**Kick-off: compact linear stages, two lengths**

A laboratory operator runs its own inspection and dispensing rigs and repairs them in house. It needs a small single-axis linear stage, driven by a stepper motor through a lead screw, in a long and a short version. We expect 300 of each a year.

What it has to do:

- Travel: at least 150 mm (long) and 55 mm (short).
- Overall length: at most 285 mm and 170 mm.
- At most 32 mm wide and 35 mm high, without the leads. The payload face is at most 22 mm above the mounting plate.
- Mass: at most 250 g and 210 g.
- Payload 1 kg, with the stage lying or standing upright.
- 24 N of thrust at 100 mm/s. At rest, under current, it holds 56 N along the travel.
- One full motor step moves the slide 0.03 mm or less. Lost motion on reversal is no more than that.

What it connects to:

- A flat instrument plate, with M2.5 screws from above. Payloads are fixed with M2 screws.
- The rigs' existing two-phase drives: 24 V, 1 A a phase, 16 W at most for each stage. They have no input for position feedback.

Use: clean indoor air at 10 to 40 °C, about four hours of motion a day. When a screw, nut or guide wears out, a technician must be able to replace it on the bench within half an hour, with hand tools, and keep the motor.

We are a small precision machining shop. Nothing in this product may depend on dies or moulds of our own, and one fitter with hand tools and an arbor press must be able to assemble it.

The designer's answer:

**The lead has a narrow window**

Small hybrid steppers lose torque quickly with speed, so I plan for 1,200 rpm at most. At 100 mm/s that asks for a lead of at least 5 mm. With 200 steps a turn, a 0.03 mm step allows at most 6 mm. A rolled 3/16 inch screw (4.76 mm) with four starts of 1.27 mm has a lead of 5.08 mm: 1,181 rpm at full speed and 0.0254 mm a step. A single start would just about lock itself, but would have to turn at 4,700 rpm.

A size 14 motor is 35 mm wide and breaks the 32 mm limit. A size 8 typically gives about 0.02 N m even at rest. That leaves size 11, 28 mm square: 0.07 N m holding and about 0.03 N m at speed. I allow 0.004 N m for drag and 75% efficiency for the greased thread: (0.03 − 0.004) × 2π × 0.75 / 0.00508 = 24 N. That is exactly the target, with no reserve. Lifting 1 kg at 1 m/s² takes 11 N of it. Holding 56 N takes 56 × 0.00508 / 2π = 0.045 N m even without friction, inside the 0.07.

The long screw has up to 187 mm between nut and motor. With a 3.5 mm root and pinned ends it buckles at π²EI/L² = 400 N, seven times the peak.

**A 28 mm motor behind a 22 mm payload face**

With the screw beside the guide, the motor would stick out sideways: 8.5 mm of carriage, 10.9 mm to the axis of a screw that just clears it and 14 mm of motor make 33.4 mm. So the screw runs above the rail. The motor needs 14 mm below its axis; I put the axis at 14.5 mm.

The guide is a bought size 7 rail with one ball carriage, 8 mm high. A size 9 carriage is 10 mm high and at this axis height would leave 0.3 mm of block under the nut's seat; raising the axis would cure that, but adds height and mass that a 1 kg payload doesn't need. On the size 7, an aluminium block 12 mm high takes the screw through its middle and brings the load face to 20 mm.

A base plate would be the usual frame. One of 20 × 5 mm along the long stage adds 59 g and breaks the mass limit. I use the rail as the frame instead, with a bracket clamped to each end and the rail's underside level with theirs, so the instrument plate supports it. Over an open gap, 10 N at mid-span would bend the long rail by about FL³/48EI = 0.12 mm, taken as a solid bar, simply supported over 190 mm.

The feet take 15 mm at each end and the carriage 23.7 mm, so travel is the rail less 53.7 mm. The rail's M3 holes stand at 15 mm, 5 mm from both ends, which fixes the possible lengths. A 205 mm rail would give 151.3 mm, with hardly any overrun; 220 mm gives 166.3 mm. The short rail is 115 mm and gives 61.3 mm.

**Brackets that find the rail**

Both brackets and the block are milled from 6061-T6, tumbled and anodised. Three-axis work from block suits 600 of each a year and needs no die. Each foot has a 7.02 mm channel for the rail. A 1 mm slit beside it frees a 0.65 mm leaf, and M2 set screws push that leaf, and the rail, against the fixed wall. At 0.06 N m a set screw gives about 150 N; bending the whole leaf across the 0.02 mm play takes at most 72 N. An M3 screw through the foot's top holds the rail up in the channel.

The block has a lip on the same side as the fixed walls. It bears on the carriage's reference edge, so the parts line up from one side. What error remains goes into the nut: its pilot has 0.2 mm of room all round in the block, and it is tightened only after it has centred itself on the screw.

The motor bracket takes all the thrust. 56 N at 14.5 mm gives 812 N mm. Across the foot's holes 3.65 mm of full-height wall remains, 7 mm high, so the stress is about 27 MPa.

**No coupling, no end play**

A coupling about 20 mm long and a separate thrust bearing of 8 mm would make the short stage 178.5 mm long, over its limit; the nut already uses the room above the foot. A bought motor with its screw built in is short enough, but a worn screw would then take the motor with it. So I buy wound stators and magnetised rotors, and make the caps and a hollow shaft. The screw ends in a cone and an M3 tip. Turning the shaft by a slot in its rear end, while a 2 mm key holds the screw, draws the cone into the shaft's nose.

Two 686 bearings carry the thrust. A light spring preload would give way under 56 N and show up as lost motion. Instead, a threaded ring in the front cap clamps both bearings rigidly against the rear cap, with an estimated 20 N. Aluminium caps and steel stack together grow about as much as the stainless shaft and the bearings, within 0.002 mm over 50 K, so a motor that warms evenly should keep some preload.

The rotor's air gap is only 0.05 mm. Each cap therefore has its spigot, which enters the stator's honed bore, and its bearing seat turned in one chucking. The shaft is turned from 303 and its seats are ground. The screw's far end runs in a polymer bush and floats along its axis, so heat in the screw cannot load the bearings.

The nut is bought with the screw. A spring pushes a sleeve up ramps on four threaded fingers, which keeps closing them as they wear.

No cable moves. A small board joins the winding ends to four leads, which leave upward through a clamped outlet on the rear cap.

**Putting it together, and apart again**

The motor is closed first, and its ring tightened while the rotor turns. Block, nut and carriage are joined on a dummy rail that keeps the balls in. Motor bracket and motor go on the rail, the slide runs on from the free end, the screw is drawn into the shaft, and the end bracket follows. Last, 12 mm from the stop at the motor, a ball-end driver tightens the nut's screws past the edge of the plate. Repair reverses this: with the end bracket off and the screw released, slide and screw leave together and the motor stays closed. For a new rail one lower motor screw also comes out, since its head covers a set screw.

**Against the brief**

- Travel: met, 166.3 and 61.3 mm between stops, for 150 and 55 mm asked.
- Length: met, 255.5 and 150.5 mm of 285 and 170 mm.
- Width, height, payload face: met, 28.5, 31.1 and 20 mm of 32, 35 and 22 mm.
- Mass: not shown yet. The estimates are 225 of 250 g and 190 of 210 g, which leaves the short stage under a tenth; both are to be weighed.
- 1 kg, lying or upright: lifting takes 11 N of the 24 N by calculation; to be confirmed with the thrust test.
- 24 N at 100 mm/s: to be tested, since nothing is in reserve; if it falls short, I need a stator with more torque at speed.
- 56 N at rest: the motor holds it by calculation, with 0.045 of 0.07 N m; the nut's plastic fingers under that load are to be tested.
- Step: met, 0.0254 mm of 0.03 mm. Lost motion: to be tested.
- Supply: 4 W in the windings and 3.8 W at the shaft, before iron and drive losses; the 16 W is to be confirmed by measurement.
- Mounting and payload screws: met, two M2.5 holes in each foot and four M2 threads in the block.
- 10 to 40 °C: to be tested, since the preload is worked out only for even warming. Four hours a day: nut wear to be tested.
- Half-hour repair: possible with hand tools; to be timed.
- No dies or moulds of our own: met. One fitter: to be tried, since pressing the rotor on may take an estimated 6 kN, which the arbor press must give and the shaft's 1.5 mm collar must bear. On the collar's 24.5 mm² front face that is 245 MPa, about the yield of annealed 303, so the shaft needs stronger bar or the rotor a lighter fit before release.

One weak spot I don't accept without a safeguard: the coarse screw does not lock, so an upright slide can sink with its payload when the current is off, onto a hand below it. Nothing in the stage holds it then. The instructions for upright stages must therefore require a guard on the rig that keeps hands out from under slide and payload, and have the slide lowered to its stop before the guard is opened or the current switched off. The guard's shape depends on rig and payload, so it is part of the rig and not of the stage. The operator has yet to be asked to fit it; until the answer is in, this hazard stays open.

I accept some other weak spots. The stage runs open loop and lost steps go unseen. The brackets are the only stops and the carriage's wipers meet them, so homing must be slow. Screw and rail lie open. The motor plate stands 8.5 mm above the load face, so an overhanging payload can meet it. The shaft's nose is only 0.4 mm thick at the cone's mouth.

One more I don't accept: the shaft's stainless thread could gall on the screw's, and a seized screw would take the motor with it. The shaft needs a steel or coating that doesn't gall.

design.py (build123d, millimetres) builds the pieces and their assembly, and ends with product, the parts list, where each made piece names the folder of its shop programs. Its other words: bodies: what moves as one, the first standing still; joins: how the copies of a body hold; joints: a tree, each at 0 in the pose drawn; stops: copies that meet at the end of a range; couples: gears, screws, belts and cables; cables: drawn only; order: each copy with the way it comes from, and how far; show: about six seconds of the product at work; stands: false if it is held, hung or bolted down; mounted: what a wall, door or bench holds; carries: the load of its use; yearly: how many are made in a year; spec: the ratings, loads, sizes and flows of such a product; drives: what moves each axis; tools: tool points with their payload; unit: two parts of one bought reducer or screw; tolerances: datums, sizes and fits that matter, by piece. Part 1 of 2:

FILE: design.py
"""Miniature lead screw stages, a long and a short one, each on a size 7 guide with a size 11 stepper.

A stage's own frame: x across the rail, y from the rail's free end toward the motor, z up from the bench.
Motor, screw and nut pieces are built about their own z axis, which points toward the motor's rear; their y is up.
"""
from collections import namedtuple
from math import cos, radians, sin

from build123d import *


# The two stages: where each stands, its rail, where its slide is, and how its slotted ring and screws are turned
Stage = namedtuple("Stage", "name x y rail slide ring_turn slot_turns")
LONG = Stage("long", 0, 0, 220, 111.7, -10, (85, -25))
SHORT = Stage("short", 75.5, 45, 115, 59.7, 25, (-25, 15))
STAGES = (LONG, SHORT)
AXIS_Z = 14.5
LEAD_IN = 0.3
FIT = 0.02  # play of a pilot or raceway
PRESS = 0.04  # interference of the grease ports

# Threads
M2, M2_5, M3 = 2, 2.5, 3
PITCH = {M2: 0.4, M2_5: 0.45, M3: 0.5}
CLEAR = {M2: 2.4, M2_5: 2.9, M3: 3.4}
MOUTH = 0.15  # countersink at a tapped hole

# Size 7 miniature guide: rail tapped M3, carriage MR7MN
RAIL_W, RAIL_H, RAIL_EDGE = 7, 4.7, 0.2
RAIL_PITCH, RAIL_END = 15, 5
BALL_D, BALL_X, BALL_Z = 1.5, 3.45, 3
ARCH_R, RELIEF = 1.3, (1.05, 0.4)  # gothic arch of the raceways, and the groove for the ball retainer
BALL_TURN, BALLS = 1.8, 28  # radius of the return, balls in a circuit
CAR_W, CAR_L, CAR_H, CAR_UNDER = 17, 23.7, 8, 1.5  # the steel body has the full width: its reference edge lies 5 from the rail's side
CAR_STEEL_L, CAR_SHOULDER_Z = 14.3, 5.2
CAR_GROOVE_DEPTH, CAR_GROOVE_Z = 0.6, (5.4, 6, 6.6)  # along each side of the steel body: lower edge, root and upper edge
CAR_PANEL_L, CAR_STEP = 16.5, 0.15
CAR_HOLES = (12, 8)
CAR_LEG_W, CAR_GAP, CAR_TAP = 11.2, 0.25, 2.5
WIPER_W, WIPER_H, PORT_D, PORT_BORE, PORT_Z = 16.2, 6, 1.9, 1.1, 6.4
LATCH, LATCH_X, LATCH_Z = (1.6, 2.2), 6.8, 5.5  # lugs of the cap in windows of the wiper
PRY_NOTCH, PRY_Y = (0.6, 1.2, 0.4), 6.3  # in the lower edge of each side panel
WIPER_T, WIPER_GAP = 0.8, 0.05
PORT_HEAD, PORT_SHANK, PORT_L = 0.3, 1.5, 2.5  # the port's head holds the wiper on

# Rail clamp, alike in both brackets
FOOT_L, FOOT_H = 15, 7
CHANNEL_PLAY = 0.02  # the set screws bend the leaf across it
LEAF_T, SLIT_W = 0.65, 1
LEAF_X = RAIL_W / 2 + CHANNEL_PLAY
SLIT_X = LEAF_X + LEAF_T
SET_Z, MOUNT_X = 2, 6.5
PAN_D, PAN_H, PAN_R, PAN_SLOT = 5.6, 1.8, 0.7, 0.8  # ISO 1580 M3
PAN_L, SET_L, SET_KEY = 6, 4, 0.9

# End bracket
END_W, END_H, UPRIGHT_T = 20, 19.5, 5
END_MOUNT_Y, END_SET_Y = 3.5, 7.5
END_TAP_X = 7
TOP_TAP = 4  # depth of the M2 holes in upright and load face
BUSH_D, BUSH_L = 6.35, 4.76  # plain bearing 3/16 x 1/4 x 3/16 in
BUSH_PRESS, BUSH_BORE = 0.08, 4.85  # pressing closes the bush, so it is reamed in place

# Motor bracket
PLATE_W, PLATE_H, PLATE_T = 28.5, 28.5, 4
MOTOR_FOOT_W = 18
MOTOR_SET_Y = (-10, -2)

# Slide block: its load face stands 20 above the bench
BLOCK_W, BLOCK_L, BLOCK_H = 19.5, 22.5, 12
BLOCK_BORE = 6
COUNTERBORE_D = 4.2
BLOCK_FLOOR = 4  # under the screw heads
LOAD_X, LOAD_Y = 7, (-8.5, 0)
NUT_SCREW_X = 7.75
NUT_TAP = 3.8
NUT_SEAT_D, NUT_SEAT_L = 8.4, 2.3  # takes the nut's pilot with room to centre itself on the lead screw
LIP_L, LIP_H = 12, 1.5  # lies against the MR7MN carriage's reference edge, on the side of the channels' fixed walls
LIP_T = (BLOCK_W - CAR_W) / 2

# Lead screw: 3/16 in, four starts, right-handed
SCREW_D, SCREW_ROOT, SCREW_PITCH, STARTS = 4.76, 3.5, 1.27, 4
LEAD = SCREW_PITCH * STARTS
CREST, ROOT = 32, 22  # degrees of the cross section that a crest and a root take
SCREW_Y = 10.3
KEY_AF = 2  # socket for the key that draws the cone into the shaft
KEY_DEPTH = 2.5
CONE_D, CONE_L, TIP_L = 4.6, 5, 5.5  # the cone at the shaft's nose, and the M3 tip that draws it in

# Anti-backlash nut: a spring of 2.6 N pushes the sleeve up the 9 degree ramps of four threaded fingers, where it locks against the thrust.
# That is 1.7 N on each finger, of which 0.8 N closes it and the rest presses it on the flanks.
FLANGE_D, FLANGE_H, FLANGE_T, FLANGE_SLOT = 19, 10, 3, 3
NUT_L, SLEEVE_D = 11, 9.8
PRONG_W, PRONG_TO = 3.2, 13
RIM_D, RIM_L, SERRATIONS, SERRATION_W = 9.4, 0.8, 48, 0.25
NUT_PILOT_D, NUT_PILOT_L = 8, 2
CORE_D, RAMP_D, RAMP_FROM, RAMP_TO = 6.6, 7.4, 8.2, 10.7
NECK_D, NECK_TO = 5.2, 7  # the fingers bend here, where they have no thread
FINGER_GAP = 1  # lets the fingers fold in 0.7, and spring and sleeve need 0.4 to snap over the ramps
SPRING_WIRE, SPRING_D, SPRING_L, SPRING_COILS = 0.6, 7.6, 4, 3  # free length 7
THREAD_PLAY = 0.3  # in flange and pilot, whose thread only backs up the fingers
SLEEVE_FROM, SLEEVE_PLAY = 3.5, 0.1

# Motor, size 11 (NEMA 11): face 28 square, M2.5 on a 23 square and 4.5 deep, pilot 22 g6 x 2
MOTOR_W, MOTOR_HOLES = 28, 23
PILOT_D, PILOT_H = 22, 2
FRONT_L, STACK_L, REAR_L = 7.5, 17.5, 6.5
REAR_Z = FRONT_L + STACK_L
FRONT_CORNER, STACK_CORNER, REAR_CORNER = 1.5, 2, 2.5
NOTCH_AT, NOTCH_Z, NOTCH_EDGE = 9, 3.5, 0.6
PACKS, SEAM, STACK_R = 12, 0.15, 1
MARK_AT, MARK_W, MARK_L, MARK_DEPTH = 4.8, 0.9, 0.5, 0.3
RING_D, RING_PITCH, RING_BORE, RING_FACE_D, RING_MOUTH = 14, 0.5, 7.5, 12.8, 14.7
RING_Z, RING_SLOT, RING_SLOT_DEPTH = -1.7, 1.5, 1
RING_THREAD_L, RING_NOSE_D, RING_RECESS_D, RING_WEB = 2.7, 12.8, 10.8, 2.5
CAP_THREAD_L, CAP_RELIEF_D, CAP_RELIEF_L = 3.9, 14.2, 1.1  # the thread goes 0.9 past the ring's, and runs out in a relief
BEARING_BORE, BEARING_D, BEARING_W, INNER_RING_D = 6, 13, 5, 8.2  # 686 with radial clearance MC5 (0.013 to 0.02), for thrust on k5 journals
BEARINGS_Z = (2.5, 24.5)
POCKET_AF, POCKET_R, FRONT_POCKET, REAR_POCKET = 24.6, 2, 4.2, 5
REAR_HOLE, REAR_RELIEF = 8, 0.5
TIE_L, TIE_HEAD, TIE_RECESS = 22, 4, (2.4, 0.5, 1)
TIE_HOLE, TIE_SINK_D, TIE_SUNK = 2.7, 4.1, 1.7  # the tips stay 0.8 from those of the motor screws
STATOR_BORE, SHOE_D, SHOE_ANGLE, POLE_W, YOKE_AF, POLES = 16, 18, 39.6, 2.6, 23.8, 8
POLE_TEETH, ROTOR_TEETH, TOOTH_GAP, TOOTH_DEPTH = 6, 50, 0.55, 0.4
COIL_FROM, COIL_TO, COIL_BUILD = 9.2, 11.6, 1.6
LINER_T, FORMER_T, FORMER_H, FORMER_AF, CHEEK_T = 0.3, 0.4, 2.8, 24.2, 0.7
POST_D, POST_L, LINER_L = 1.7, 0.8, 8.5
PEG_D, PEG_HOLE, PEG_H, PEG_R, PEG_ANGLE = 1.2, 1.3, 1.1, 11.2, 67.5
AIR_GAP = 0.05  # spigots, seats, bearings, shaft and rotor take 0.04 of it at worst
SPIGOT_D, SPIGOT_H, BOSS_D, BORE_EDGE = STATOR_BORE - 0.01, 1, 16.4, 0.15  # turned to 16 h7, in the stator's 16 H6
ROTOR_D, ROTOR_BORE, CUP_L, CUP_RIM = STATOR_BORE - 2 * AIR_GAP, 7, 7, 1.4
MAGNET_D, MAGNET_BORE, MAGNET_L, CUP_GAP = 12.8, 7.4, 2, 0.5
SHAFT_Z, SHAFT_END = 1.5, 30.8
JOURNAL_D, SHAFT_D = BEARING_BORE + 0.005, ROTOR_BORE + 0.015  # ground: journals k5, rotor's seat for a light press in its 7 H6
SHAFT_TAP, SHAFT_HOLE = 11.5, 14
SHAFT_SLOT, SHAFT_SLOT_DEPTH = 1, 0.8  # a screwdriver turns the shaft onto the lead screw's tip
FILM_T, FILM_BORE = 0.25, BOSS_D + 0.4  # drops over the rear cap's painted boss

# The motor's wire outlet: the leads are soldered to the board's tab, and gripped between a holder and its snap-on cover, six ways at 2 mm
HOLDER_W, HOLDER_T, HOLDER_TOP, HOLDER_EDGE = 15, 4.8, 16.6, 0.4
ARM_X, ARM_Y, ARM_T, ARM_H, HOOK_L, HOOK_NOTCH = 7.2, 14.1, 0.9, 1.4, 0.8, 1.2
ARM_ROOT, ARM_PLAY, BARB = 3.7, 0.1, 0.4
WAYS, WAY_PITCH, WIRE_D, WAY_MOUTH = 6, 2, 0.9, 1.7
USED_WAYS = (1, 3, 4, 6)
WINDOW_W, WINDOW_FROM = 15.4, 6
BOARD_T, BOARD_BORE, BOARD_END = 0.8, 16.8, -2
TAB_W, TAB_END, PAD_Y, PAD_HOLE = 12.6, 14, 12.7, 0.8
TAB_ROOM, TAB_PLAY = (1.4, 4.2), 0.2  # for the tab and its solder joints
LEAD_R, LEAD_HOLE, LEAD_ANGLES = 10.6, 0.6, (-90, -45, 45, 90)  # where the coil ends come up

# Places that follow from the sizes
MOTOR_HOLE_XY = [(sx * MOTOR_HOLES / 2, sy * MOTOR_HOLES / 2) for sx, sy in ((1, 1), (-1, 1), (-1, -1), (1, -1))]
CAR_HOLE_XY = [(sx * CAR_HOLES[0] / 2, sy * CAR_HOLES[1] / 2) for sx, sy in ((1, 1), (-1, 1), (-1, -1), (1, -1))]
LOAD_HOLE_XY = [(side * LOAD_X, y) for side in (1, -1) for y in LOAD_Y]
WAY_X = [((WAYS - 1) / 2 - way) * WAY_PITCH for way in range(WAYS)]
SHOULDERS_Z = (BEARINGS_Z[0] + BEARING_W, BEARINGS_Z[1])
ROTOR_Z = FRONT_L + STACK_L / 2
RING_L = BEARINGS_Z[0] - RING_Z
COLLAR_Z = ROTOR_Z - CUP_GAP / 2 - CUP_L
REAR_SEAT = BEARINGS_Z[1] + BEARING_W - REAR_Z
TIE_Z = NOTCH_Z - TIE_SUNK
WAY_Z = FORMER_H - WIRE_D / 2
BOARD_Z = REAR_Z + FORMER_H

BOTTOM = (Align.CENTER, Align.CENTER, Align.MIN)
TOP = (Align.CENTER, Align.CENTER, Align.MAX)
FROM_Y = (Align.CENTER, Align.MIN, Align.MIN)


def from_top(radius, angle):
    """A place on a circle, by its angle from straight up."""
    return radius * sin(radians(angle)), radius * cos(radians(angle))


def screw_length(stage):
    """From the lead screw's free end to the nose of the motor's shaft."""
    return stage.rail + PLATE_T + SHAFT_Z - SCREW_Y


def turned(points):
    """A body of revolution about z, from its (radius, z) corners."""
    with BuildPart(mode=Mode.PRIVATE) as body:
        with BuildSketch(Plane.XZ):
            Polygon(*points, align=None)
        revolve(axis=Axis.Z)
    return body.part


def tapped(size, depth, through=False):
    """The room of a tapped hole that runs down from z = 0: countersink, thread and, if blind, the drill's run-out and point."""
    r, core, floor = size / 2, (size - PITCH[size]) / 2, depth + 1.5 * PITCH[size]
    end = [(0, -depth)] if through else [(core, -depth), (core, -floor), (0, -floor - 0.6 * core)]
    return turned([(0, 0), (r + MOUTH, 0), (r, -MOUTH), (r, -depth), *end])


def octagon(across, corner=0.0):
    with BuildSketch(mode=Mode.PRIVATE) as shape:
        RegularPolygon(across / 2, POLES, major_radius=False, rotation=180 / POLES)
        if corner:
            fillet(shape.vertices(), corner)
    return shape.sketch


def thread(major, minor, turns):
    """The four-start thread as a bar of whole turns: its cross section, twisted once for each lead."""
    step = 360 / STARTS
    with BuildSketch(mode=Mode.PRIVATE) as section:
        with BuildLine():
            for start in range(STARTS):
                crest = [from_top(major / 2, start * step + k * CREST / 2) for k in (-1, 0, 1)]
                root = [from_top(minor / 2, (start + 0.5) * step + k * ROOT / 2) for k in (-1, 0, 1)]
                ThreePointArc(*crest)
                Line(crest[-1], root[0])
                ThreePointArc(*root)
                Line(root[-1], from_top(major / 2, (start + 1) * step - CREST / 2))
        make_face()
    end = section.face()
    flanks = Solid.extrude_linear_with_rotation(end, (0, 0, 0), (0, 0, LEAD), 360).faces().filter_by(GeomType.PLANE, reverse=True)
    return Solid(Shell([end, Pos(0, 0, turns * LEAD) * end, *(Pos(0, 0, k * LEAD) * flank for k in range(turns) for flank in flanks)]))


# ---------------------------------------------------------------- guide

def make_rail(length):
    shift = (ARCH_R - BALL_D / 2 - FIT) * cos(radians(45))
    with BuildSketch() as raceway:
        with Locations((BALL_X + shift, BALL_Z + shift)):
            Circle(ARCH_R)
        with Locations((BALL_X + shift, BALL_Z - shift)):
            Circle(ARCH_R, mode=Mode.INTERSECT)
        with Locations((BALL_X, BALL_Z)):
            Rectangle(2 * RELIEF[0], RELIEF[1])
        mirror(about=Plane.YZ)
    with BuildPart() as rail:
        with BuildSketch(Plane.XZ) as section:
            Rectangle(RAIL_W, RAIL_H, align=(Align.CENTER, Align.MIN))
            chamfer(section.vertices().group_by(Axis.Y)[-1], LEAD_IN)
            add(raceway.sketch, mode=Mode.SUBTRACT)
        extrude(amount=-length)
        with BuildSketch() as plan:  # the cut ends are eased, to enter carriage and brackets
            Rectangle(RAIL_W, length, align=(Align.CENTER, Align.MIN))
            chamfer(plan.vertices(), RAIL_EDGE)
        extrude(amount=RAIL_H, mode=Mode.INTERSECT)
        with Locations(*[(0, y, RAIL_H) for y in range(RAIL_END, length, RAIL_PITCH)]):
            add(tapped(M3, RAIL_H, through=True), mode=Mode.SUBTRACT)
    return rail.part


def ball_track(side):
    """The path of one circuit's balls: along the rail, round a cap, back through the return guide."""
    with BuildSketch(Plane.XY.offset(BALL_Z), mode=Mode.PRIVATE) as track:
        with Locations((side * (BALL_X + BALL_TURN), 0)):
            SlotCenterToCenter(CAR_STEEL_L, 2 * BALL_TURN, rotation=90)
    return track.sketch.wire()


def ball_ways():
    """The room that both circuits take."""
    with BuildPart(mode=Mode.PRIVATE) as ways:
        for side in (1, -1):
            track = ball_track(side)
            with BuildSketch(Plane(track @ 0, z_dir=track % 0)):
                Circle(BALL_D / 2 + FIT)
            sweep(path=track)
    return ways.part


def make_carriage_body():
    inner, side = RAIL_W / 2 + CAR_GAP, CAR_W / 2
    shoulder = side - CAR_STEP
    lower, root, upper = CAR_GROOVE_Z
    with BuildPart() as body:
        with BuildSketch(Plane.XZ):
            Polygon((0, RAIL_H + CAR_GAP), (inner, RAIL_H + CAR_GAP), (inner, CAR_UNDER), (CAR_LEG_W / 2, CAR_UNDER),
                    (CAR_LEG_W / 2, CAR_SHOULDER_Z), (shoulder, CAR_SHOULDER_Z), (shoulder, lower), (side - CAR_GROOVE_DEPTH, root),
                    (side, upper), (side, CAR_H), (inner, CAR_H), (inner, CAR_H - CAR_STEP), (0, CAR_H - CAR_STEP), align=None)
            mirror(about=Plane.YZ)
        extrude(amount=CAR_STEEL_L / 2, both=True)
        add(ball_ways(), mode=Mode.SUBTRACT)
        with Locations(*[(x, y, CAR_H) for x, y in CAR_HOLE_XY]):
            Hole(M2 / 2, CAR_TAP)
    return body.part


def make_ball_circuit():
    track = ball_track(1)
    with BuildPart() as circuit:
        with Locations(*[track @ (k / BALLS) for k in range(BALLS)]):
            Sphere(BALL_D / 2)
    return circuit.part


def make_return_guide():
    with BuildPart() as guide:
        with Locations((CAR_LEG_W / 2, 0, CAR_UNDER)):
            Box((CAR_W - CAR_LEG_W) / 2 - CAR_STEP, CAR_STEEL_L, CAR_SHOULDER_Z - CAR_UNDER, align=(Align.MIN, Align.CENTER, Align.MIN))
        with Locations((CAR_W / 2 - CAR_STEP, PRY_Y, CAR_UNDER)):
            Box(*PRY_NOTCH, align=(Align.MAX, Align.CENTER, Align.MIN), mode=Mode.SUBTRACT)
        add(ball_ways(), mode=Mode.SUBTRACT)
    return guide.part


def wiper_outline():
    """The wiper seen along the rail, with the windows for the cap's lugs."""
    with BuildSketch(mode=Mode.PRIVATE) as outline:
        with Locations((0, CAR_UNDER)):
            Rectangle(WIPER_W, WIPER_H, align=(Align.CENTER, Align.MIN))
        with Locations((LATCH_X, LATCH_Z), (-LATCH_X, LATCH_Z)):
            Rectangle(*LATCH, mode=Mode.SUBTRACT)
    return outline.sketch


def make_return_cap():
    face = CAR_L / 2 - CAR_STEP
    with BuildPart() as cap:
        with Locations((0, CAR_STEEL_L / 2, CAR_UNDER)):
            Box(CAR_W, face - CAR_STEEL_L / 2, CAR_H - CAR_STEP - CAR_UNDER, align=FROM_Y)
        Box(RAIL_W + 2 * CAR_GAP, CAR_L, RAIL_H + CAR_GAP, align=BOTTOM, mode=Mode.SUBTRACT)
        with Locations((CAR_W / 2, 0, 0), (-CAR_W / 2, 0, 0)):  # ends of the sunk side panels
            Box(2 * CAR_STEP, CAR_PANEL_L, CAR_SHOULDER_Z, align=BOTTOM, mode=Mode.SUBTRACT)
        with BuildSketch(Plane.XZ.offset(-CAR_L / 2)):  # bed of the wiper
            add(wiper_outline())
        extrude(amount=WIPER_T, mode=Mode.SUBTRACT)
        add(ball_ways(), mode=Mode.SUBTRACT)
        with BuildSketch(Plane.XZ.offset(-CAR_L / 2)):
            with Locations((0, PORT_Z)):
                Circle((PORT_SHANK - PRESS) / 2)
        extrude(amount=PORT_L, mode=Mode.SUBTRACT)
    return cap.part


def make_wiper():
    with BuildPart() as wiper:
        with BuildSketch(Plane.XZ.offset(-CAR_L / 2)):
            add(wiper_outline())
            Rectangle(RAIL_W + 2 * WIPER_GAP, RAIL_H + WIPER_GAP, align=(Align.CENTER, Align.MIN), mode=Mode.SUBTRACT)
            with Locations((BALL_X, BALL_Z), (-BALL_X, BALL_Z)):
                Circle(BALL_D / 2 - WIPER_GAP)
        extrude(amount=WIPER_T)
        with Locations(Plane((0, CAR_L / 2, PORT_Z), z_dir=(0, 1, 0))):
            CounterBoreHole(PORT_SHANK / 2, PORT_D / 2, PORT_HEAD, WIPER_T)
    return wiper.part


def make_grease_port():
    with BuildPart() as port:
        with Locations(Plane((0, CAR_L / 2, PORT_Z), z_dir=(0, 1, 0))):
            Cylinder(PORT_D / 2, PORT_HEAD, align=TOP)
            Cylinder(PORT_SHANK / 2, PORT_L, align=TOP)
            Hole(PORT_BORE / 2, PORT_L)
    return port.part


# ---------------------------------------------------------------- brackets and slide

def rail_clamp(width, screw_y, mount_y, set_ys):
    """What is cut from a foot: the rail's channel, the slit that frees the leaf, and the holes for top, mounting and set screws."""
    reach = FOOT_L + PLATE_T
    with BuildPart(mode=Mode.PRIVATE) as cuts:
        with BuildSketch(Plane.XZ):
            with Locations((-RAIL_W / 2, 0)):
                Rectangle(RAIL_W + CHANNEL_PLAY, RAIL_H, align=Align.MIN)
            with Locations((SLIT_X, 0)):
                Rectangle(SLIT_W, RAIL_H, align=Align.MIN)
        extrude(amount=reach, both=True)
        with Locations((0, screw_y)):
            Cylinder(CLEAR[M3] / 2, FOOT_H, align=BOTTOM)
        with Locations((MOUNT_X, mount_y), (-MOUNT_X, mount_y)):
            Cylinder(CLEAR[M2_5] / 2, FOOT_H, align=BOTTOM)
        with Locations(*[Plane((width / 2, y, SET_Z), z_dir=(1, 0, 0)) for y in set_ys]):
            add(tapped(M2, width / 2 - SLIT_X - SLIT_W, through=True))
    return cuts.part


def make_end_bracket():
    upright_y = FOOT_L - UPRIGHT_T / 2
    with BuildPart() as bracket:
        Box(END_W, FOOT_L, FOOT_H, align=FROM_Y)
        with Locations((0, upright_y)):
            Box(END_W, UPRIGHT_T, END_H, align=BOTTOM)
        add(rail_clamp(END_W, RAIL_END, END_MOUNT_Y, [END_SET_Y]), mode=Mode.SUBTRACT)
        with Locations(Plane((0, FOOT_L, AXIS_Z), z_dir=(0, 1, 0))):  # the bush goes in from the slide's side
            CounterSinkHole(BUSH_D / 2, BUSH_D / 2 + LEAD_IN, UPRIGHT_T, 90)
        with Locations((END_TAP_X, upright_y, END_H), (-END_TAP_X, upright_y, END_H)):
            add(tapped(M2, TOP_TAP), mode=Mode.SUBTRACT)
    return bracket.part


def make_motor_bracket():
    with BuildPart() as bracket:
        Box(PLATE_W, PLATE_T, PLATE_H, align=FROM_Y)
        with Locations(Plane((0, PLATE_T, AXIS_Z), x_dir=(1, 0, 0), z_dir=(0, 1, 0))):  # NEMA 11 face
            CounterSinkHole(PILOT_D / 2, PILOT_D / 2 + LEAD_IN, PLATE_T, 90)
            with Locations(*MOTOR_HOLE_XY):
                Hole(CLEAR[M2_5] / 2, PLATE_T)
        with Locations((0, -FOOT_L)):
            Box(MOTOR_FOOT_W, FOOT_L, FOOT_H, align=FROM_Y)
        add(rail_clamp(MOTOR_FOOT_W, -RAIL_END, -RAIL_END, MOTOR_SET_Y), mode=Mode.SUBTRACT)
    return bracket.part


def make_slide_block():
    with BuildPart() as block:
        Box(BLOCK_W, BLOCK_L, BLOCK_H, align=BOTTOM)
        with Locations(((LIP_T - BLOCK_W) / 2, 0)):
            Box(LIP_T, LIP_L, LIP_H, align=TOP)
        chamfer(block.edges().group_by(Axis.Z)[0], LEAD_IN)
        with Locations((0, 0, BLOCK_H)):
            with Locations(*CAR_HOLE_XY):  # MR7MN carriage, M2 on 12 x 8
                CounterBoreHole(CLEAR[M2] / 2, COUNTERBORE_D / 2, BLOCK_H - BLOCK_FLOOR)
            with Locations(*LOAD_HOLE_XY):
                add(tapped(M2, TOP_TAP), mode=Mode.SUBTRACT)
        with Locations(Plane((0, BLOCK_L / 2, AXIS_Z - CAR_H), x_dir=(1, 0, 0), z_dir=(0, 1, 0))):
            Hole(BLOCK_BORE / 2, BLOCK_L)
            CounterSinkHole(NUT_SEAT_D / 2, NUT_SEAT_D / 2 + LEAD_IN, NUT_SEAT_L, 90)
            with Locations((NUT_SCREW_X, 0), (-NUT_SCREW_X, 0)):
                add(tapped(M2_5, NUT_TAP), mode=Mode.SUBTRACT)
    return block.part


def make_end_bush():
    bore, outside = BUSH_BORE / 2, (BUSH_D + BUSH_PRESS) / 2
    with BuildPart() as bush:
        add(turned([(bore, 0), (outside, 0), (outside, BUSH_L - LEAD_IN), (outside - 0.15, BUSH_L), (bore + LEAD_IN, BUSH_L), (bore, BUSH_L - LEAD_IN)]))
    return bush.part


# ---------------------------------------------------------------- lead screw and nut

def make_lead_screw(length):
    # The cone is cut through the thread and runs out ahead of the shaft's nose, so that no shoulder seats before it
    root, past, tip = SCREW_ROOT / 2 - 0.1, SCREW_D / 2 + 0.1, length + CONE_L
    run_out = tip - CONE_L * (2 * past - M3) / (CONE_D - M3)
    with BuildPart() as screw:
        add(thread(SCREW_D, SCREW_ROOT, int(tip / LEAD) + 1))
        add(turned([(0, 0), (root, 0), (past, past - root), (past, run_out), (M3 / 2, tip), (0, tip)]), mode=Mode.INTERSECT)
        with Locations(Pos(0, 0, tip) * FLIP):
            add(shank(M3, TIP_L))
        with BuildSketch():
            RegularPolygon(KEY_AF / 2, 6, major_radius=False)
        extrude(amount=KEY_DEPTH, mode=Mode.SUBTRACT)
    return screw.part


def make_nut():
    pilot, core, ramp = (NUT_PILOT_D - FIT) / 2, CORE_D / 2, RAMP_D / 2
    with BuildPart() as nut:
        with BuildSketch():
            Circle(FLANGE_D / 2)
            Rectangle(FLANGE_D + 1, FLANGE_H, mode=Mode.INTERSECT)
            with PolarLocations(NUT_SCREW_X + FLANGE_SLOT / 2, 2):
                SlotCenterToCenter(FLANGE_SLOT, FLANGE_SLOT, mode=Mode.SUBTRACT)
        extrude(amount=FLANGE_T)
        add(turned([(0, -NUT_PILOT_L), (pilot - LEAD_IN, -NUT_PILOT_L), (pilot, LEAD_IN - NUT_PILOT_L), (pilot, 0), (core, 0),
                    (core, RAMP_FROM), (ramp, RAMP_TO), (ramp - LEAD_IN, NUT_L), (0, NUT_L)]))
        with Locations((0, 0, FLANGE_T)):
            Cylinder(NECK_D / 2, NECK_TO - FLANGE_T, align=BOTTOM, mode=Mode.SUBTRACT)
            for angle in (45, -45):
                Box(SLEEVE_D, FINGER_GAP, NUT_L, rotation=(0, 0, angle), align=BOTTOM, mode=Mode.SUBTRACT)
        for z, play in ((-LEAD, THREAD_PLAY), (LEAD, FIT)):  # the fingers are closed on the screw, but for a film of grease
            with Locations((0, 0, z)):
                add(thread(SCREW_D + play, SCREW_ROOT + play, 2), mode=Mode.SUBTRACT)
    return nut.part


def make_nut_sleeve():
    skirt, bore, seat, rim = (SPRING_D + SPRING_WIRE) / 2 + SLEEVE_PLAY, CORE_D / 2 + SLEEVE_PLAY, FLANGE_T + SPRING_L, NUT_L - RIM_L
    cone = RAMP_FROM + (RAMP_TO - RAMP_FROM) * 2 * SLEEVE_PLAY / (RAMP_D - CORE_D)
    with BuildPart() as sleeve:
        add(turned([(skirt, SLEEVE_FROM), (SLEEVE_D / 2, SLEEVE_FROM), (SLEEVE_D / 2, rim), (RIM_D / 2, rim), (RIM_D / 2, NUT_L),
                    (RAMP_D / 2, NUT_L), (RAMP_D / 2, RAMP_TO), (bore, cone), (bore, seat), (skirt, seat)]))
        with BuildSketch(Plane.XY.offset(rim)):
            with PolarLocations(RIM_D / 2, SERRATIONS):
                Rectangle(SERRATION_W, SERRATION_W, rotation=45)
        extrude(amount=RIM_L, mode=Mode.SUBTRACT)
        with BuildSketch(Plane.XY.offset(rim)):  # two prongs, by which the sleeve is pushed back to free the fingers
            Circle(SLEEVE_D / 2)
            Circle(RAMP_D / 2, mode=Mode.SUBTRACT)
            Rectangle(FLANGE_D, PRONG_W, mode=Mode.INTERSECT)
        extrude(amount=PRONG_TO - rim)
    return sleeve.part


def make_nut_spring():
    rise = SPRING_L - SPRING_WIRE
    with BuildPart() as spring:
        with BuildLine():
            coil = Helix(rise / SPRING_COILS, rise, SPRING_D / 2, center=(0, 0, SPRING_WIRE / 2))
        with BuildSketch(Plane(coil @ 0, z_dir=coil % 0)):
            Circle(SPRING_WIRE / 2)
        sweep(is_frenet=True)
    return spring.part


# ---------------------------------------------------------------- motor: what stands still

def make_front_cap():
    pilot, spigot, boss, seat, nose = (PILOT_D - FIT) / 2, SPIGOT_D / 2, BOSS_D / 2, BEARING_D / 2, FRONT_L + SPIGOT_H
    ring, relief, thread_end = RING_D / 2, CAP_RELIEF_D / 2, CAP_THREAD_L - PILOT_H
    with BuildPart() as cap:
        with BuildSketch() as outline:
            Rectangle(MOTOR_W, MOTOR_W)
            chamfer(outline.vertices(), FRONT_CORNER)
        extrude(amount=FRONT_L)
        with BuildSketch(Plane.XY.offset(FRONT_L)):  # room for the coils' ends
            add(octagon(POCKET_AF, POCKET_R))
        extrude(amount=-FRONT_POCKET, mode=Mode.SUBTRACT)
        add(turned([(0, -PILOT_H), (pilot - LEAD_IN, -PILOT_H), (pilot, LEAD_IN - PILOT_H), (pilot, 0), (boss, 0), (boss, FRONT_L), (spigot, FRONT_L),
                    (spigot, nose - LEAD_IN), (spigot - LEAD_IN, nose), (0, nose)]))
        add(turned([(0, -PILOT_H), (RING_MOUTH / 2, -PILOT_H), (ring, RING_MOUTH / 2 - ring - PILOT_H), (ring, thread_end), (relief, thread_end),
                    (relief, thread_end + CAP_RELIEF_L), (seat, thread_end + CAP_RELIEF_L), (seat, nose - LEAD_IN), (seat + LEAD_IN, nose), (0, nose)]), mode=Mode.SUBTRACT)
        with Locations(*[(x, y, FRONT_L) for x, y in MOTOR_HOLE_XY]):
            add(tapped(M2_5, FRONT_L, through=True), mode=Mode.SUBTRACT)
    return cap.part


def rear_pocket():
    """The outline of the rear cap's room for coils and board, with the window for the wire holder."""
    with BuildSketch(mode=Mode.PRIVATE) as pocket:
        add(octagon(POCKET_AF))
        with Locations((0, WINDOW_FROM)):
            Rectangle(WINDOW_W, MOTOR_W / 2, align=(Align.CENTER, Align.MIN))
        fillet([corner for corner in pocket.vertices() if corner.Y < WINDOW_FROM], POCKET_R)
    return pocket.sketch


def make_rear_cap():
    spigot, boss, seat, notch, relief = SPIGOT_D / 2, BOSS_D / 2, BEARING_D / 2, MOTOR_W / 2 - NOTCH_AT, RING_RECESS_D / 2
    with BuildPart() as cap:
        with BuildSketch():
            RectangleRounded(MOTOR_W, MOTOR_W, REAR_CORNER)
        extrude(amount=REAR_L)
        with BuildSketch(Plane.XY.offset(NOTCH_Z)):  # corners stepped down for the tie screws
            with GridLocations(MOTOR_W, MOTOR_W, 2, 2):
                RectangleRounded(2 * notch, 2 * notch, REAR_CORNER)
        extrude(amount=REAR_L, mode=Mode.SUBTRACT)
        steps = cap.edges().filter_by(Axis.Z).group_by(Axis.Z)[-1]
        fillet(steps.group_by(lambda edge: round(edge.center().length, 1))[-1], NOTCH_EDGE)
        extrude(rear_pocket(), REAR_POCKET, mode=Mode.SUBTRACT)
        add(turned([(0, -SPIGOT_H), (spigot - LEAD_IN, -SPIGOT_H), (spigot, LEAD_IN - SPIGOT_H), (spigot, 0), (boss, 0), (boss, REAR_POCKET), (0, REAR_POCKET)]))
        add(turned([(0, -SPIGOT_H), (seat + LEAD_IN, -SPIGOT_H), (seat, LEAD_IN - SPIGOT_H), (seat, REAR_SEAT), (relief, REAR_SEAT),
                    (relief, REAR_SEAT + REAR_RELIEF), (REAR_HOLE / 2, REAR_SEAT + REAR_RELIEF), (REAR_HOLE / 2, REAR_L), (0, REAR_L)]), mode=Mode.SUBTRACT)
        with Locations(*[(x, y, TIE_Z) for x, y in MOTOR_HOLE_XY]):
            CounterSinkHole(TIE_HOLE / 2, TIE_HEAD / 2, TIE_Z, 90)
            Cylinder(TIE_SINK_D / 2, TIE_SUNK, align=BOTTOM, mode=Mode.SUBTRACT)
    return cap.part


def stack_outline(inset=0.0):
    with BuildSketch(mode=Mode.PRIVATE) as outline:
        Rectangle(MOTOR_W - 2 * inset, MOTOR_W - 2 * inset)
        chamfer(outline.vertices(), STACK_CORNER)
        fillet(outline.vertices(), STACK_R)
    return outline.sketch


def make_stator():
    pack, step = STACK_L / PACKS, 360 / ROTOR_TEETH
    opening = STATOR_BORE * sin(radians(360 / POLES - SHOE_ANGLE) / 2)
    with BuildPart() as stator:
        extrude(stack_outline(SEAM / 2), STACK_L)
        with BuildSketch(*[Plane.XY.offset(k * pack + SEAM / 2) for k in range(PACKS)]):  # packs of laminations
            add(stack_outline())
        extrude(amount=pack - SEAM)
        with Locations(*[(0, 0, (k + 0.5) * pack) for k in range(PACKS)]):  # their index notches
            with PolarLocations(MOTOR_W / 2, 4):
                with Locations((0, -MARK_AT)):
                    Box(2 * MARK_DEPTH, MARK_W, MARK_L, mode=Mode.SUBTRACT)
        with BuildSketch():  # slots between eight toothed poles
            add(octagon(YOKE_AF))
            Circle(SHOE_D / 2, mode=Mode.SUBTRACT)
            with PolarLocations(COIL_TO, POLES):
                Rectangle(COIL_TO, POLE_W, mode=Mode.SUBTRACT)
            Circle(STATOR_BORE / 2)
            with PolarLocations(SHOE_D / 2, POLES, 180 / POLES):
                Rectangle(SHOE_D - STATOR_BORE + 1, opening)
            for gap in range(POLE_TEETH - 1):
                with PolarLocations(STATOR_BORE / 2, POLES, (gap + 1 - POLE_TEETH / 2) * step):
                    Rectangle(2 * TOOTH_DEPTH, TOOTH_GAP)
            with Locations(*MOTOR_HOLE_XY):
                Circle(TIE_HOLE / 2)
        extrude(amount=STACK_L, mode=Mode.SUBTRACT)
        with Locations(FLIP, Pos(0, 0, STACK_L)):  # the edges of the honed bore are broken
            Cone(STATOR_BORE / 2 - BORE_EDGE, STATOR_BORE / 2 + BORE_EDGE, 2 * BORE_EDGE, align=TOP, mode=Mode.SUBTRACT)
    return stator.part


def make_coil_former():
    depth, middle, core = COIL_TO - COIL_FROM, (COIL_FROM + COIL_TO) / 2, POLE_W + 2 * LINER_T
    pegs = [from_top(PEG_R, side * PEG_ANGLE) for side in (1, -1)]
    with BuildPart() as former:
        with BuildSketch():  # rim, inner cheeks, and the posts that carry the board
            add(octagon(FORMER_AF, POCKET_R))
            add(octagon(2 * COIL_TO), mode=Mode.SUBTRACT)
            with PolarLocations(COIL_FROM - CHEEK_T / 2, POLES):
                Rectangle(CHEEK_T, core + 2 * COIL_BUILD)
            with PolarLocations(PEG_R + POST_L / 2, 2, 90 - PEG_ANGLE, 4 * PEG_ANGLE):
                SlotCenterToCenter(POST_L, POST_D)
        extrude(amount=FORMER_H)
        with PolarLocations(middle, POLES):
            Box(depth, core, FORMER_T, align=BOTTOM)
            Box(depth, core, LINER_L, align=TOP)
            Box(depth, POLE_W, LINER_L, align=TOP, mode=Mode.SUBTRACT)
        with Locations(*[(x, y, FORMER_H) for x, y in pegs]):
            Cone(PEG_D / 2, PEG_D / 2 - 0.1, PEG_H, align=BOTTOM)
    return former.part


def make_coil():
    core, length = POLE_W + 2 * LINER_T, STACK_L + 2 * FORMER_T
    with BuildPart() as coil:
        with BuildSketch(Plane.YZ.offset(COIL_FROM)):
            RectangleRounded(core + 2 * COIL_BUILD, length + 2 * COIL_BUILD, COIL_BUILD)
            Rectangle(core, length, mode=Mode.SUBTRACT)
        extrude(amount=COIL_TO - COIL_FROM)
    return coil.part


def make_preload_ring():
    # It holds both bearings against the rear cap with about 20 N and no end play, so each takes the thrust of one direction.
    major, nose, bore, recess = RING_D / 2, RING_NOSE_D / 2, RING_BORE / 2, RING_RECESS_D / 2
    edge = major - RING_FACE_D / 2
    with BuildPart() as ring:
        add(turned([(bore, 0), (RING_FACE_D / 2, 0), (major, edge), (major, RING_THREAD_L - LEAD_IN), (major - LEAD_IN, RING_THREAD_L), (nose, RING_THREAD_L),
                    (nose, RING_L), (recess, RING_L), (recess, RING_WEB), (bore, RING_WEB)]))
        Box(RING_D + 1, RING_SLOT, RING_SLOT_DEPTH, align=BOTTOM, mode=Mode.SUBTRACT)  # for the spanner
    return ring.part


def make_bearing_outer_ring():
    with BuildPart() as ring:
        Cylinder(BEARING_D / 2, BEARING_W, align=BOTTOM)
        chamfer(ring.edges().filter_by(GeomType.CIRCLE), 0.15)
        Hole(INNER_RING_D / 2 + 0.2)
    return ring.part


def make_bearing_inner_ring():
    with BuildPart() as ring:
        Cylinder(INNER_RING_D / 2, BEARING_W, align=BOTTOM)
        Hole(BEARING_BORE / 2)
    return ring.part


# ---------------------------------------------------------------- motor: what turns

def shaft_outline():
    """(radius, z) along the hollow shaft's outside, from its nose at z = 0."""
    journal, collar, seat = JOURNAL_D / 2, INNER_RING_D / 2, SHAFT_D / 2
    front, rear, stop, end = (z - SHAFT_Z for z in (*SHOULDERS_Z, COLLAR_Z, SHAFT_END))
    return [(journal - LEAD_IN, 0), (journal, LEAD_IN), (journal, front), (collar, front), (collar, stop), (seat, stop),
            (seat, rear - LEAD_IN), (seat - 0.1, rear), (journal, rear), (journal, end - LEAD_IN), (journal - LEAD_IN, end)]


def make_hollow_shaft():
    # The collar is the front bearing's shoulder and the rotor's stop; the press, 6 kN at most, is backed up on it
    end, core = SHAFT_END - SHAFT_Z, (M3 - PITCH[M3]) / 2
    with BuildPart() as shaft:
        add(turned([(0, 0), *shaft_outline(), (0, end)]))
        add(turned([(0, 0), (CONE_D / 2, 0), (M3 / 2, CONE_L), (M3 / 2, SHAFT_TAP), (core, SHAFT_TAP), (core, SHAFT_HOLE), (0, SHAFT_HOLE + 0.6 * core)]), mode=Mode.SUBTRACT)
        with Locations((0, 0, end)):
            Box(SHAFT_D, SHAFT_SLOT, SHAFT_SLOT_DEPTH, align=TOP, mode=Mode.SUBTRACT)
    return shaft.part


def make_rotor_cup():
    # Two cups come bonded to their magnet, half a tooth apart, and ground true to their bore
    with BuildPart() as cup:
        with BuildSketch():
            Circle(ROTOR_D / 2)
            with PolarLocations(ROTOR_D / 2, ROTOR_TEETH):
                Rectangle(2 * TOOTH_DEPTH, TOOTH_GAP, mode=Mode.SUBTRACT)
        extrude(amount=CUP_L)
        with Locations((0, 0, CUP_L)):
            CounterSinkHole(ROTOR_BORE / 2, ROTOR_BORE / 2 + LEAD_IN, CUP_L, 90)
        Cylinder(ROTOR_D / 2 - CUP_RIM, (MAGNET_L - CUP_GAP) / 2, align=BOTTOM, mode=Mode.SUBTRACT)
    return cup.part


def make_rotor_magnet():
    with BuildPart() as magnet:
        Cylinder(MAGNET_D / 2, MAGNET_L)
        Hole(MAGNET_BORE / 2)
    return magnet.part


# ---------------------------------------------------------------- motor: board and wire outlet

def board_outline(bore, tab_end):
    """The former's outline, with a tab toward the wire holder."""
    with BuildSketch(mode=Mode.PRIVATE) as outline:
        add(octagon(FORMER_AF, POCKET_R))
        Rectangle(TAB_W, tab_end, align=(Align.CENTER, Align.MIN))
        Circle(bore / 2, mode=Mode.SUBTRACT)
    return outline.sketch


def make_connector_board():
    with BuildPart() as board:
        with BuildSketch():
            add(board_outline(BOARD_BORE, TAB_END))
            with Locations((0, BOARD_END)):
                Rectangle(MOTOR_W, MOTOR_W, align=(Align.CENTER, Align.MAX), mode=Mode.SUBTRACT)
        extrude(amount=BOARD_T)
        with Locations(*[(WAY_X[way - 1], PAD_Y) for way in USED_WAYS]):
            Hole(PAD_HOLE / 2)
        with Locations(*[from_top(LEAD_R, angle) for angle in LEAD_ANGLES]):
            Hole(LEAD_HOLE / 2)
        with Locations(from_top(PEG_R, PEG_ANGLE), from_top(PEG_R, -PEG_ANGLE)):
            Hole(PEG_HOLE / 2)
    return board.part


def make_insulating_film():
    with BuildPart() as film:
        extrude(board_outline(FILM_BORE, FORMER_AF / 2), FILM_T)
    return film.part


def wire_grip(z_from, z_to):
    """A half of the wire outlet, with room for the leads, for the board's tab and its solder joints, and for the cover's arms."""
    with BuildPart(mode=Mode.PRIVATE) as half:
        with Locations((0, FORMER_AF / 2, z_from)):
            Box(HOLDER_W, HOLDER_TOP - FORMER_AF / 2, z_to - z_from, align=FROM_Y)
        chamfer(half.edges().filter_by(Axis.Z).group_by(Axis.Y)[-1], HOLDER_EDGE)
        with Locations((0, 0, TAB_ROOM[0])):
            Box(TAB_W + 2 * TAB_PLAY, TAB_END + TAB_PLAY, TAB_ROOM[1] - TAB_ROOM[0], align=FROM_Y, mode=Mode.SUBTRACT)
        with Locations(*[Plane((x, HOLDER_TOP, WAY_Z), z_dir=(0, 1, 0)) for x in WAY_X]):
            CounterSinkHole(WIRE_D / 2, WAY_MOUTH / 2, HOLDER_TOP - TAB_END, 60)
        with Locations((0, ARM_Y - ARM_PLAY)), GridLocations(2 * ARM_X + ARM_T, 0, 2, 1):
            Box(ARM_T + 2 * ARM_PLAY, ARM_H + 2 * ARM_PLAY, ARM_ROOT, align=FROM_Y, mode=Mode.SUBTRACT)
    return half.part


def make_wire_holder():
    with BuildPart() as holder:
        add(wire_grip(0, WAY_Z))
        with Locations((0, ARM_Y - ARM_PLAY)), GridLocations(2 * ARM_X, 0, 2, 1):  # notches for the hooks
            Box(2 * HOOK_NOTCH, ARM_H + 2 * ARM_PLAY, HOOK_L, align=FROM_Y, mode=Mode.SUBTRACT)
    return holder.part


def make_wire_cover():
    outer, back = ARM_X + ARM_T, HOLDER_T - HOLDER_EDGE
    with BuildPart() as cover:
        add(wire_grip(WAY_Z, HOLDER_T))
        with BuildSketch(Plane.XZ.offset(-ARM_Y)):  # two arms, whose hooks catch in front of the holder
            Polygon((ARM_X - BARB, HOOK_L), (ARM_X, 0), (outer - HOLDER_EDGE, 0), (outer, HOLDER_EDGE), (outer, back), (ARM_X, back), (ARM_X, HOOK_L), align=None)
            mirror(about=Plane.YZ)
        extrude(amount=ARM_H, dir=(0, 1, 0))
    return cover.part


# ---------------------------------------------------------------- screws

def shank(size, length):
    return turned([(0, 0), (size / 2, 0), (size / 2, LEAD_IN - length), (size / 2 - LEAD_IN, -length), (0, -length)])


def make_cap_screw(size, length, head, key):
    with BuildPart() as screw:
        Cylinder(head / 2, size, align=BOTTOM)
        fillet(screw.edges().sort_by(Axis.Z)[-1], size / 8)
        add(shank(size, length))
        with BuildSketch(Plane.XY.offset(size)):
            RegularPolygon(key / 2, 6, major_radius=False)
        extrude(amount=-0.55 * size, mode=Mode.SUBTRACT)
    return screw.part


def make_set_screw():
    with BuildPart() as screw:
        add(shank(M2, SET_L))
        with BuildSketch():
            RegularPolygon(SET_KEY / 2, 6, major_radius=False)
        extrude(amount=-0.75 * M2, mode=Mode.SUBTRACT)
    return screw.part


def make_rail_screw():
    with BuildPart() as screw:
        Cylinder(PAN_D / 2, PAN_H, align=BOTTOM)
        fillet(screw.edges().sort_by(Axis.Z)[-1], PAN_R)
        with Locations((0, 0, PAN_H)):
            Box(PAN_D, PAN_SLOT, PAN_SLOT, align=TOP, mode=Mode.SUBTRACT)
        add(shank(M3, PAN_L))
    return screw.part


def make_tie_screw():
    with BuildPart() as screw:
        add(shank(M2_5, TIE_L))
        Cone(M2_5 / 2, TIE_HEAD / 2, (TIE_HEAD - M2_5) / 2, align=TOP)
        with PolarLocations(0, 2, angular_range=180):
            Box(*TIE_RECESS, align=TOP, mode=Mode.SUBTRACT)
    return screw.part


# ---------------------------------------------------------------- places

def base(stage):
    return Pos(stage.x, stage.y)


def slide(stage):
    return base(stage) * Pos(0, stage.slide)


def on_axis(stage, y):
    """On the screw's axis, with z toward the motor's rear and y up."""
    return base(stage) * Plane((0, y, AXIS_Z), x_dir=(-1, 0, 0), z_dir=(0, 1, 0)).location


def motor(stage, z=0.0):
    return on_axis(stage, stage.rail + PLATE_T + z)


def nut_face(stage):
    return on_axis(stage, stage.slide + BLOCK_L / 2)


def screw_place(stage):
    """The screw is turned so that its thread lies in the nut's."""
    return on_axis(stage, SCREW_Y) * Rot(Z=-360 * (stage.slide + BLOCK_L / 2 - SCREW_Y) / LEAD)


def travel(stage):
    """The carriage runs from the end bracket to the motor bracket's foot."""
    return [FOOT_L + CAR_L / 2 - stage.slide, stage.rail - FOOT_L - CAR_L / 2 - stage.slide]

FLIP = Rot(Y=180)
BOTH_WAYS = (Rot(), Rot(Z=180))

if __name__ == "__main__":
    long_rail, short_rail = (make_rail(stage.rail) for stage in STAGES)
    long_screw, short_screw = (make_lead_screw(screw_length(stage)) for stage in STAGES)
    carriage_body, ball_circuit, return_guide, return_cap = make_carriage_body(), make_ball_circuit(), make_return_guide(), make_return_cap()
    wiper, grease_port = make_wiper(), make_grease_port()
    end_bracket, motor_bracket, slide_block, end_bush = make_end_bracket(), make_motor_bracket(), make_slide_block(), make_end_bush()
    nut, nut_sleeve, nut_spring = make_nut(), make_nut_sleeve(), make_nut_spring()
    front_cap, rear_cap, stator, coil_former, coil = make_front_cap(), make_rear_cap(), make_stator(), make_coil_former(), make_coil()
    preload_ring, outer_ring, inner_ring = make_preload_ring(), make_bearing_outer_ring(), make_bearing_inner_ring()
    hollow_shaft, rotor_cup, rotor_magnet = make_hollow_shaft(), make_rotor_cup(), make_rotor_magnet()
    connector_board, insulating_film, wire_holder, wire_cover = make_connector_board(), make_insulating_film(), make_wire_holder(), make_wire_cover()
    motor_screw, nut_screw, block_screw = make_cap_screw(M2_5, 8, 4.5, 2), make_cap_screw(M2_5, 6, 4.5, 2), make_cap_screw(M2, 6, 3.8, 1.5)
    set_screw, rail_screw, tie_screw = make_set_screw(), make_rail_screw(), make_tie_screw()

    assembly = Compound(children=[
        base(LONG) * long_rail,  # Long rail-1
        base(SHORT) * short_rail,  # Short rail-1
        screw_place(LONG) * long_screw,  # Long lead screw-1
        screw_place(SHORT) * short_screw,  # Short lead screw-1
        *[base(s) * end_bracket for s in STAGES],  # End bracket
        *[on_axis(s, FOOT_L - UPRIGHT_T) * end_bush for s in STAGES],  # End bush
        *[base(s) * Pos(0, s.rail) * motor_bracket for s in STAGES],  # Motor bracket
        *[base(s) * Pos(0, y, FOOT_H) * Rot(Z=turn) * rail_screw for s in STAGES for y, turn in zip((RAIL_END, s.rail - RAIL_END), s.slot_turns)],  # Rail screw
        *[base(s) * Pos(SLIT_X + SET_L, y, SET_Z) * Rot(Y=90) * set_screw for s in STAGES for y in (END_SET_Y, *(s.rail + y for y in MOTOR_SET_Y))],  # Set screw
        *[slide(s) * carriage_body for s in STAGES],  # Carriage body
        *[slide(s) * way * ball_circuit for s in STAGES for way in BOTH_WAYS],  # Carriage balls
        *[slide(s) * way * return_guide for s in STAGES for way in BOTH_WAYS],  # Carriage return guide
        *[slide(s) * way * return_cap for s in STAGES for way in BOTH_WAYS],  # Carriage return cap
        *[slide(s) * way * wiper for s in STAGES for way in BOTH_WAYS],  # Carriage wiper
        *[slide(s) * way * grease_port for s in STAGES for way in BOTH_WAYS],  # Carriage grease port
        *[slide(s) * Pos(0, 0, CAR_H) * slide_block for s in STAGES],  # Slide block
        *[slide(s) * Pos(x, y, CAR_H + BLOCK_FLOOR) * block_screw for s in STAGES for x, y in CAR_HOLE_XY],  # Block screw
        *[nut_face(s) * nut for s in STAGES],  # Lead nut
        *[nut_face(s) * nut_sleeve for s in STAGES],  # Nut sleeve
        *[nut_face(s) * Pos(0, 0, FLANGE_T) * nut_spring for s in STAGES],  # Nut spring
        *[nut_face(s) * way * Pos(NUT_SCREW_X, 0, FLANGE_T) * nut_screw for s in STAGES for way in BOTH_WAYS],  # Nut screw
        *[motor(s, -PLATE_T) * Pos(x, y) * FLIP * motor_screw for s in STAGES for x, y in MOTOR_HOLE_XY],  # Motor screw
        *[motor(s) * front_cap for s in STAGES],  # Front cap
        *[motor(s, RING_Z) * Rot(Z=-s.ring_turn) * preload_ring for s in STAGES],  # Preload ring
        *[motor(s, FRONT_L) * stator for s in STAGES],  # Stator
        *[place * coil_former for s in STAGES for place in (motor(s, FRONT_L) * FLIP, motor(s, REAR_Z))],  # Coil former
        *[motor(s, FRONT_L + STACK_L / 2) * Rot(Z=k * 360 / POLES) * coil for s in STAGES for k in range(POLES)],  # Coil
        *[motor(s, REAR_Z) * rear_cap for s in STAGES],  # Rear cap
        *[motor(s, REAR_Z + TIE_Z) * Pos(x, y) * tie_screw for s in STAGES for x, y in MOTOR_HOLE_XY],  # Tie screw
        *[motor(s, z) * outer_ring for s in STAGES for z in BEARINGS_Z],  # Bearing outer ring
        *[motor(s, z) * inner_ring for s in STAGES for z in BEARINGS_Z],  # Bearing inner ring
        *[motor(s, SHAFT_Z) * hollow_shaft for s in STAGES],  # Hollow shaft
        *[motor(s, ROTOR_Z) * way * Pos(0, 0, CUP_GAP / 2) * rotor_cup for s in STAGES for way in (FLIP, Rot(Z=180 / ROTOR_TEETH))],  # Rotor cup
        *[motor(s, ROTOR_Z) * rotor_magnet for s in STAGES],  # Rotor magnet
        *[motor(s, BOARD_Z) * connector_board for s in STAGES],  # Connector board
        *[motor(s, REAR_Z + REAR_POCKET - FILM_T) * insulating_film for s in STAGES],  # Insulating film
        *[motor(s, REAR_Z) * wire_holder for s in STAGES],  # Wire holder
        *[motor(s, REAR_Z) * wire_cover for s in STAGES],  # Wire cover
    ])


# ---------------------------------------------------------------- product

def threaded(size, start, end, male=False, pitch=None):
    return {"male": male, "d": size, "pitch": pitch or PITCH[size], "from": start, "to": end}


def rail_piece(stage):
    return {"bought": f"profile rail size 7, MRU7M, tapped M3, {stage.rail} long", "material": "stainless steel 420", "finish": "steel", "grams": round(0.215 * stage.rail),
            "threads": [threaded(M3, [0, y, RAIL_H], [0, y, 0]) for y in range(RAIL_END, stage.rail, RAIL_PITCH)]}


def screw_piece(stage):
    tip = screw_length(stage) + CONE_L
    return {"bought": SCREW_SET, "material": "stainless steel 303", "finish": "stainless steel", "threads": [threaded(M3, [0, 0, tip], [0, 0, tip + TIP_L], male=True)]}


CARRIAGE = "ball carriage MR7MN for profile rail size 7, accuracy grade H"
SCREW_SET = "lead screw 4.76 x 5.08, four starts, rolled, cut to length with ends machined, with anti-backlash nut"
STATOR = "wound stator of a size 11 hybrid stepper motor, 1.8 degrees, 0.07 N m, two phases of 1 A and 2 ohm, 24 V, bore honed to H6"
ROTOR = "magnetised rotor of a size 11 hybrid stepper motor, 50 teeth, ground, bore honed to H6"
ALUMINIUM, STAINLESS, BLACK, CREAM = "aluminium 6061-T6", "stainless steel", "#333236 paint", "#d8d0a0 plastic"

PIECES = {
    "End bracket": {"folder": "end_bracket", "material": ALUMINIUM, "finish": "aluminium"},
    "Motor bracket": {"folder": "motor_bracket", "material": ALUMINIUM, "finish": "aluminium"},
    "Slide block": {"folder": "slide_block", "material": ALUMINIUM, "finish": "aluminium"},
    "Front cap": {"folder": "front_cap", "material": ALUMINIUM, "finish": BLACK, "inside": "aluminium",
                  "threads": [threaded(RING_D, [0, 0, -PILOT_H], [0, 0, CAP_THREAD_L - PILOT_H], pitch=RING_PITCH)]},
    "Rear cap": {"folder": "rear_cap", "material": ALUMINIUM, "finish": BLACK},
    "Preload ring": {"folder": "preload_ring", "material": "stainless steel 303", "finish": STAINLESS,
                     "threads": [threaded(RING_D, [0, 0, 0], [0, 0, RING_THREAD_L], male=True, pitch=RING_PITCH)]},
    "Hollow shaft": {"folder": "hollow_shaft", "material": "stainless steel 303", "finish": STAINLESS},
    "Connector board": {"folder": "connector_board", "material": "FR4", "finish": "green plastic"},
    "Insulating film": {"folder": "insulating_film", "material": "PET", "finish": "white plastic"},
    "Long rail": rail_piece(LONG),
    "Short rail": rail_piece(SHORT),
    "Carriage body": {"bought": CARRIAGE, "material": "stainless steel 420", "finish": STAINLESS,
                      "threads": [threaded(M2, [x, y, CAR_H], [x, y, CAR_H - CAR_TAP]) for x, y in CAR_HOLE_XY]},
    "Carriage balls": {"bought": CARRIAGE, "material": "stainless steel 420", "finish": "chrome"},
    "Carriage return guide": {"bought": CARRIAGE, "material": "acetal (POM)", "finish": "black plastic"},
    "Carriage return cap": {"bought": CARRIAGE, "material": "acetal (POM)", "finish": "black plastic"},
    "Carriage wiper": {"bought": CARRIAGE, "material": "rubber NBR", "finish": "black rubber"},
    "Carriage grease port": {"bought": CARRIAGE, "material": "stainless steel 304", "finish": STAINLESS},
    "Long lead screw": screw_piece(LONG),
    "Short lead screw": screw_piece(SHORT),
    "Lead nut": {"bought": SCREW_SET, "material": "acetal (POM)", "finish": "black plastic"},
    "Nut sleeve": {"bought": SCREW_SET, "material": "acetal (POM)", "finish": "black plastic"},
    "Nut spring": {"bought": SCREW_SET, "material": "stainless spring steel 301", "finish": STAINLESS},
    "End bush": {"bought": "polymer plain bearing 3/16 x 1/4 x 3/16 in", "material": "acetal (POM)", "finish": "#3c3e3c plastic"},
    "Stator": {"bought": STATOR, "material": "electrical steel M400-50A", "finish": "#38363a paint"},
    "Coil former": {"bought": STATOR, "material": "PA6", "finish": "white plastic"},
    "Coil": {"bought": STATOR, "material": "copper", "finish": "copper", "grams": 1.1},
    "Wire holder": {"bought": STATOR, "material": "PA6", "finish": CREAM},
    "Wire cover": {"bought": STATOR, "material": "PA6", "finish": CREAM},
    "Rotor cup": {"bought": ROTOR, "material": "electrical steel M400-50A", "finish": "steel"},
    "Rotor magnet": {"bought": ROTOR, "material": "neodymium", "finish": "nickel", "grams": 1.3},
    "Bearing outer ring": {"bought": "BEARING 686"},
    "Bearing inner ring": {"bought": "BEARING 686"},
    "Motor screw": {"bought": "ISO4762 M2.5x8", "finish": STAINLESS},
    "Nut screw": {"bought": "ISO4762 M2.5x6", "finish": STAINLESS},
    "Block screw": {"bought": "ISO4762 M2x6", "finish": STAINLESS},
    "Set screw": {"bought": "ISO4026 M2x4", "finish": STAINLESS},
    "Rail screw": {"bought": "slotted pan head screw ISO 1580 M3 x 6", "material": "stainless steel 304", "finish": STAINLESS,
                   "threads": [threaded(M3, [0, 0, 0], [0, 0, -PAN_L], male=True)]},
    "Tie screw": {"bought": "cross-recessed countersunk screw JIS B 1111 M2.5 x 22, small head", "material": "bolt steel 23MnB4", "finish": "blackened steel",
                  "threads": [threaded(M2_5, [0, 0, -1], [0, 0, -TIE_L], male=True)]},
}

# Copies of a piece in one stage, where it has more than one
PER_STAGE = {"Rail screw": 2, "Set screw": 3, "Carriage balls": 2, "Carriage return guide": 2, "Carriage return cap": 2, "Carriage wiper": 2,
             "Carriage grease port": 2, "Block screw": 4, "Nut screw": 2, "Motor screw": 4, "Coil former": 2, "Coil": POLES, "Tie screw": 4,
             "Bearing outer ring": 2, "Bearing inner ring": 2, "Rotor cup": 2}
CARRIAGE_PIECES = [name for name, piece in PIECES.items() if piece.get("bought") == CARRIAGE]
NUT_PIECES = ["Lead nut", "Nut sleeve", "Nut spring"]
# The motor gives 0.03 N m up to 1200 rpm. Nut, bearings, bush and wipers drag 0.004 N m, and the greased screw (lead angle 21 degrees,
# friction 0.1) passes on 75% of the rest: 24 N. The payload, lifted upright at 1 m/s2, takes half of that. The peak is held at rest, with 0.07 N m.
# The screw doesn't lock itself: an upright slide with its payload can sink when the current is off.
RATED_N, PEAK_N, SPEED, PAYLOAD_KG = 24, 56, 100, 1
SPIGOT_FIT, SEAT_FIT = {"size": [-0.008, 0.01], "ra": 0.8}, {"size": "H6", "position": 0.01, "ra": 0.8}
UP, DOWN, SIDE, REAR, FRONT = [0, 0, 1], [0, 0, -1], [1, 0, 0], [0, 1, 0], [0, -1, 0]


def copies(stage, *names):
    """The copies of these pieces that belong to one stage."""
    return [f"{name}-{STAGES.index(stage) * PER_STAGE.get(name, 1) + k + 1}" for name in names for k in range(PER_STAGE.get(name, 1))]


def one(stage, name, k=0):
    return f"{stage.name.capitalize()} {name}-1" if name in ("rail", "lead screw") else copies(stage, name)[k]


def point(place, *xyz):
    return [round(v, 3) for v in (place * Pos(*xyz)).position]


def put(what, way, travel):
    return {"put": what, "from": way, "travel": travel}
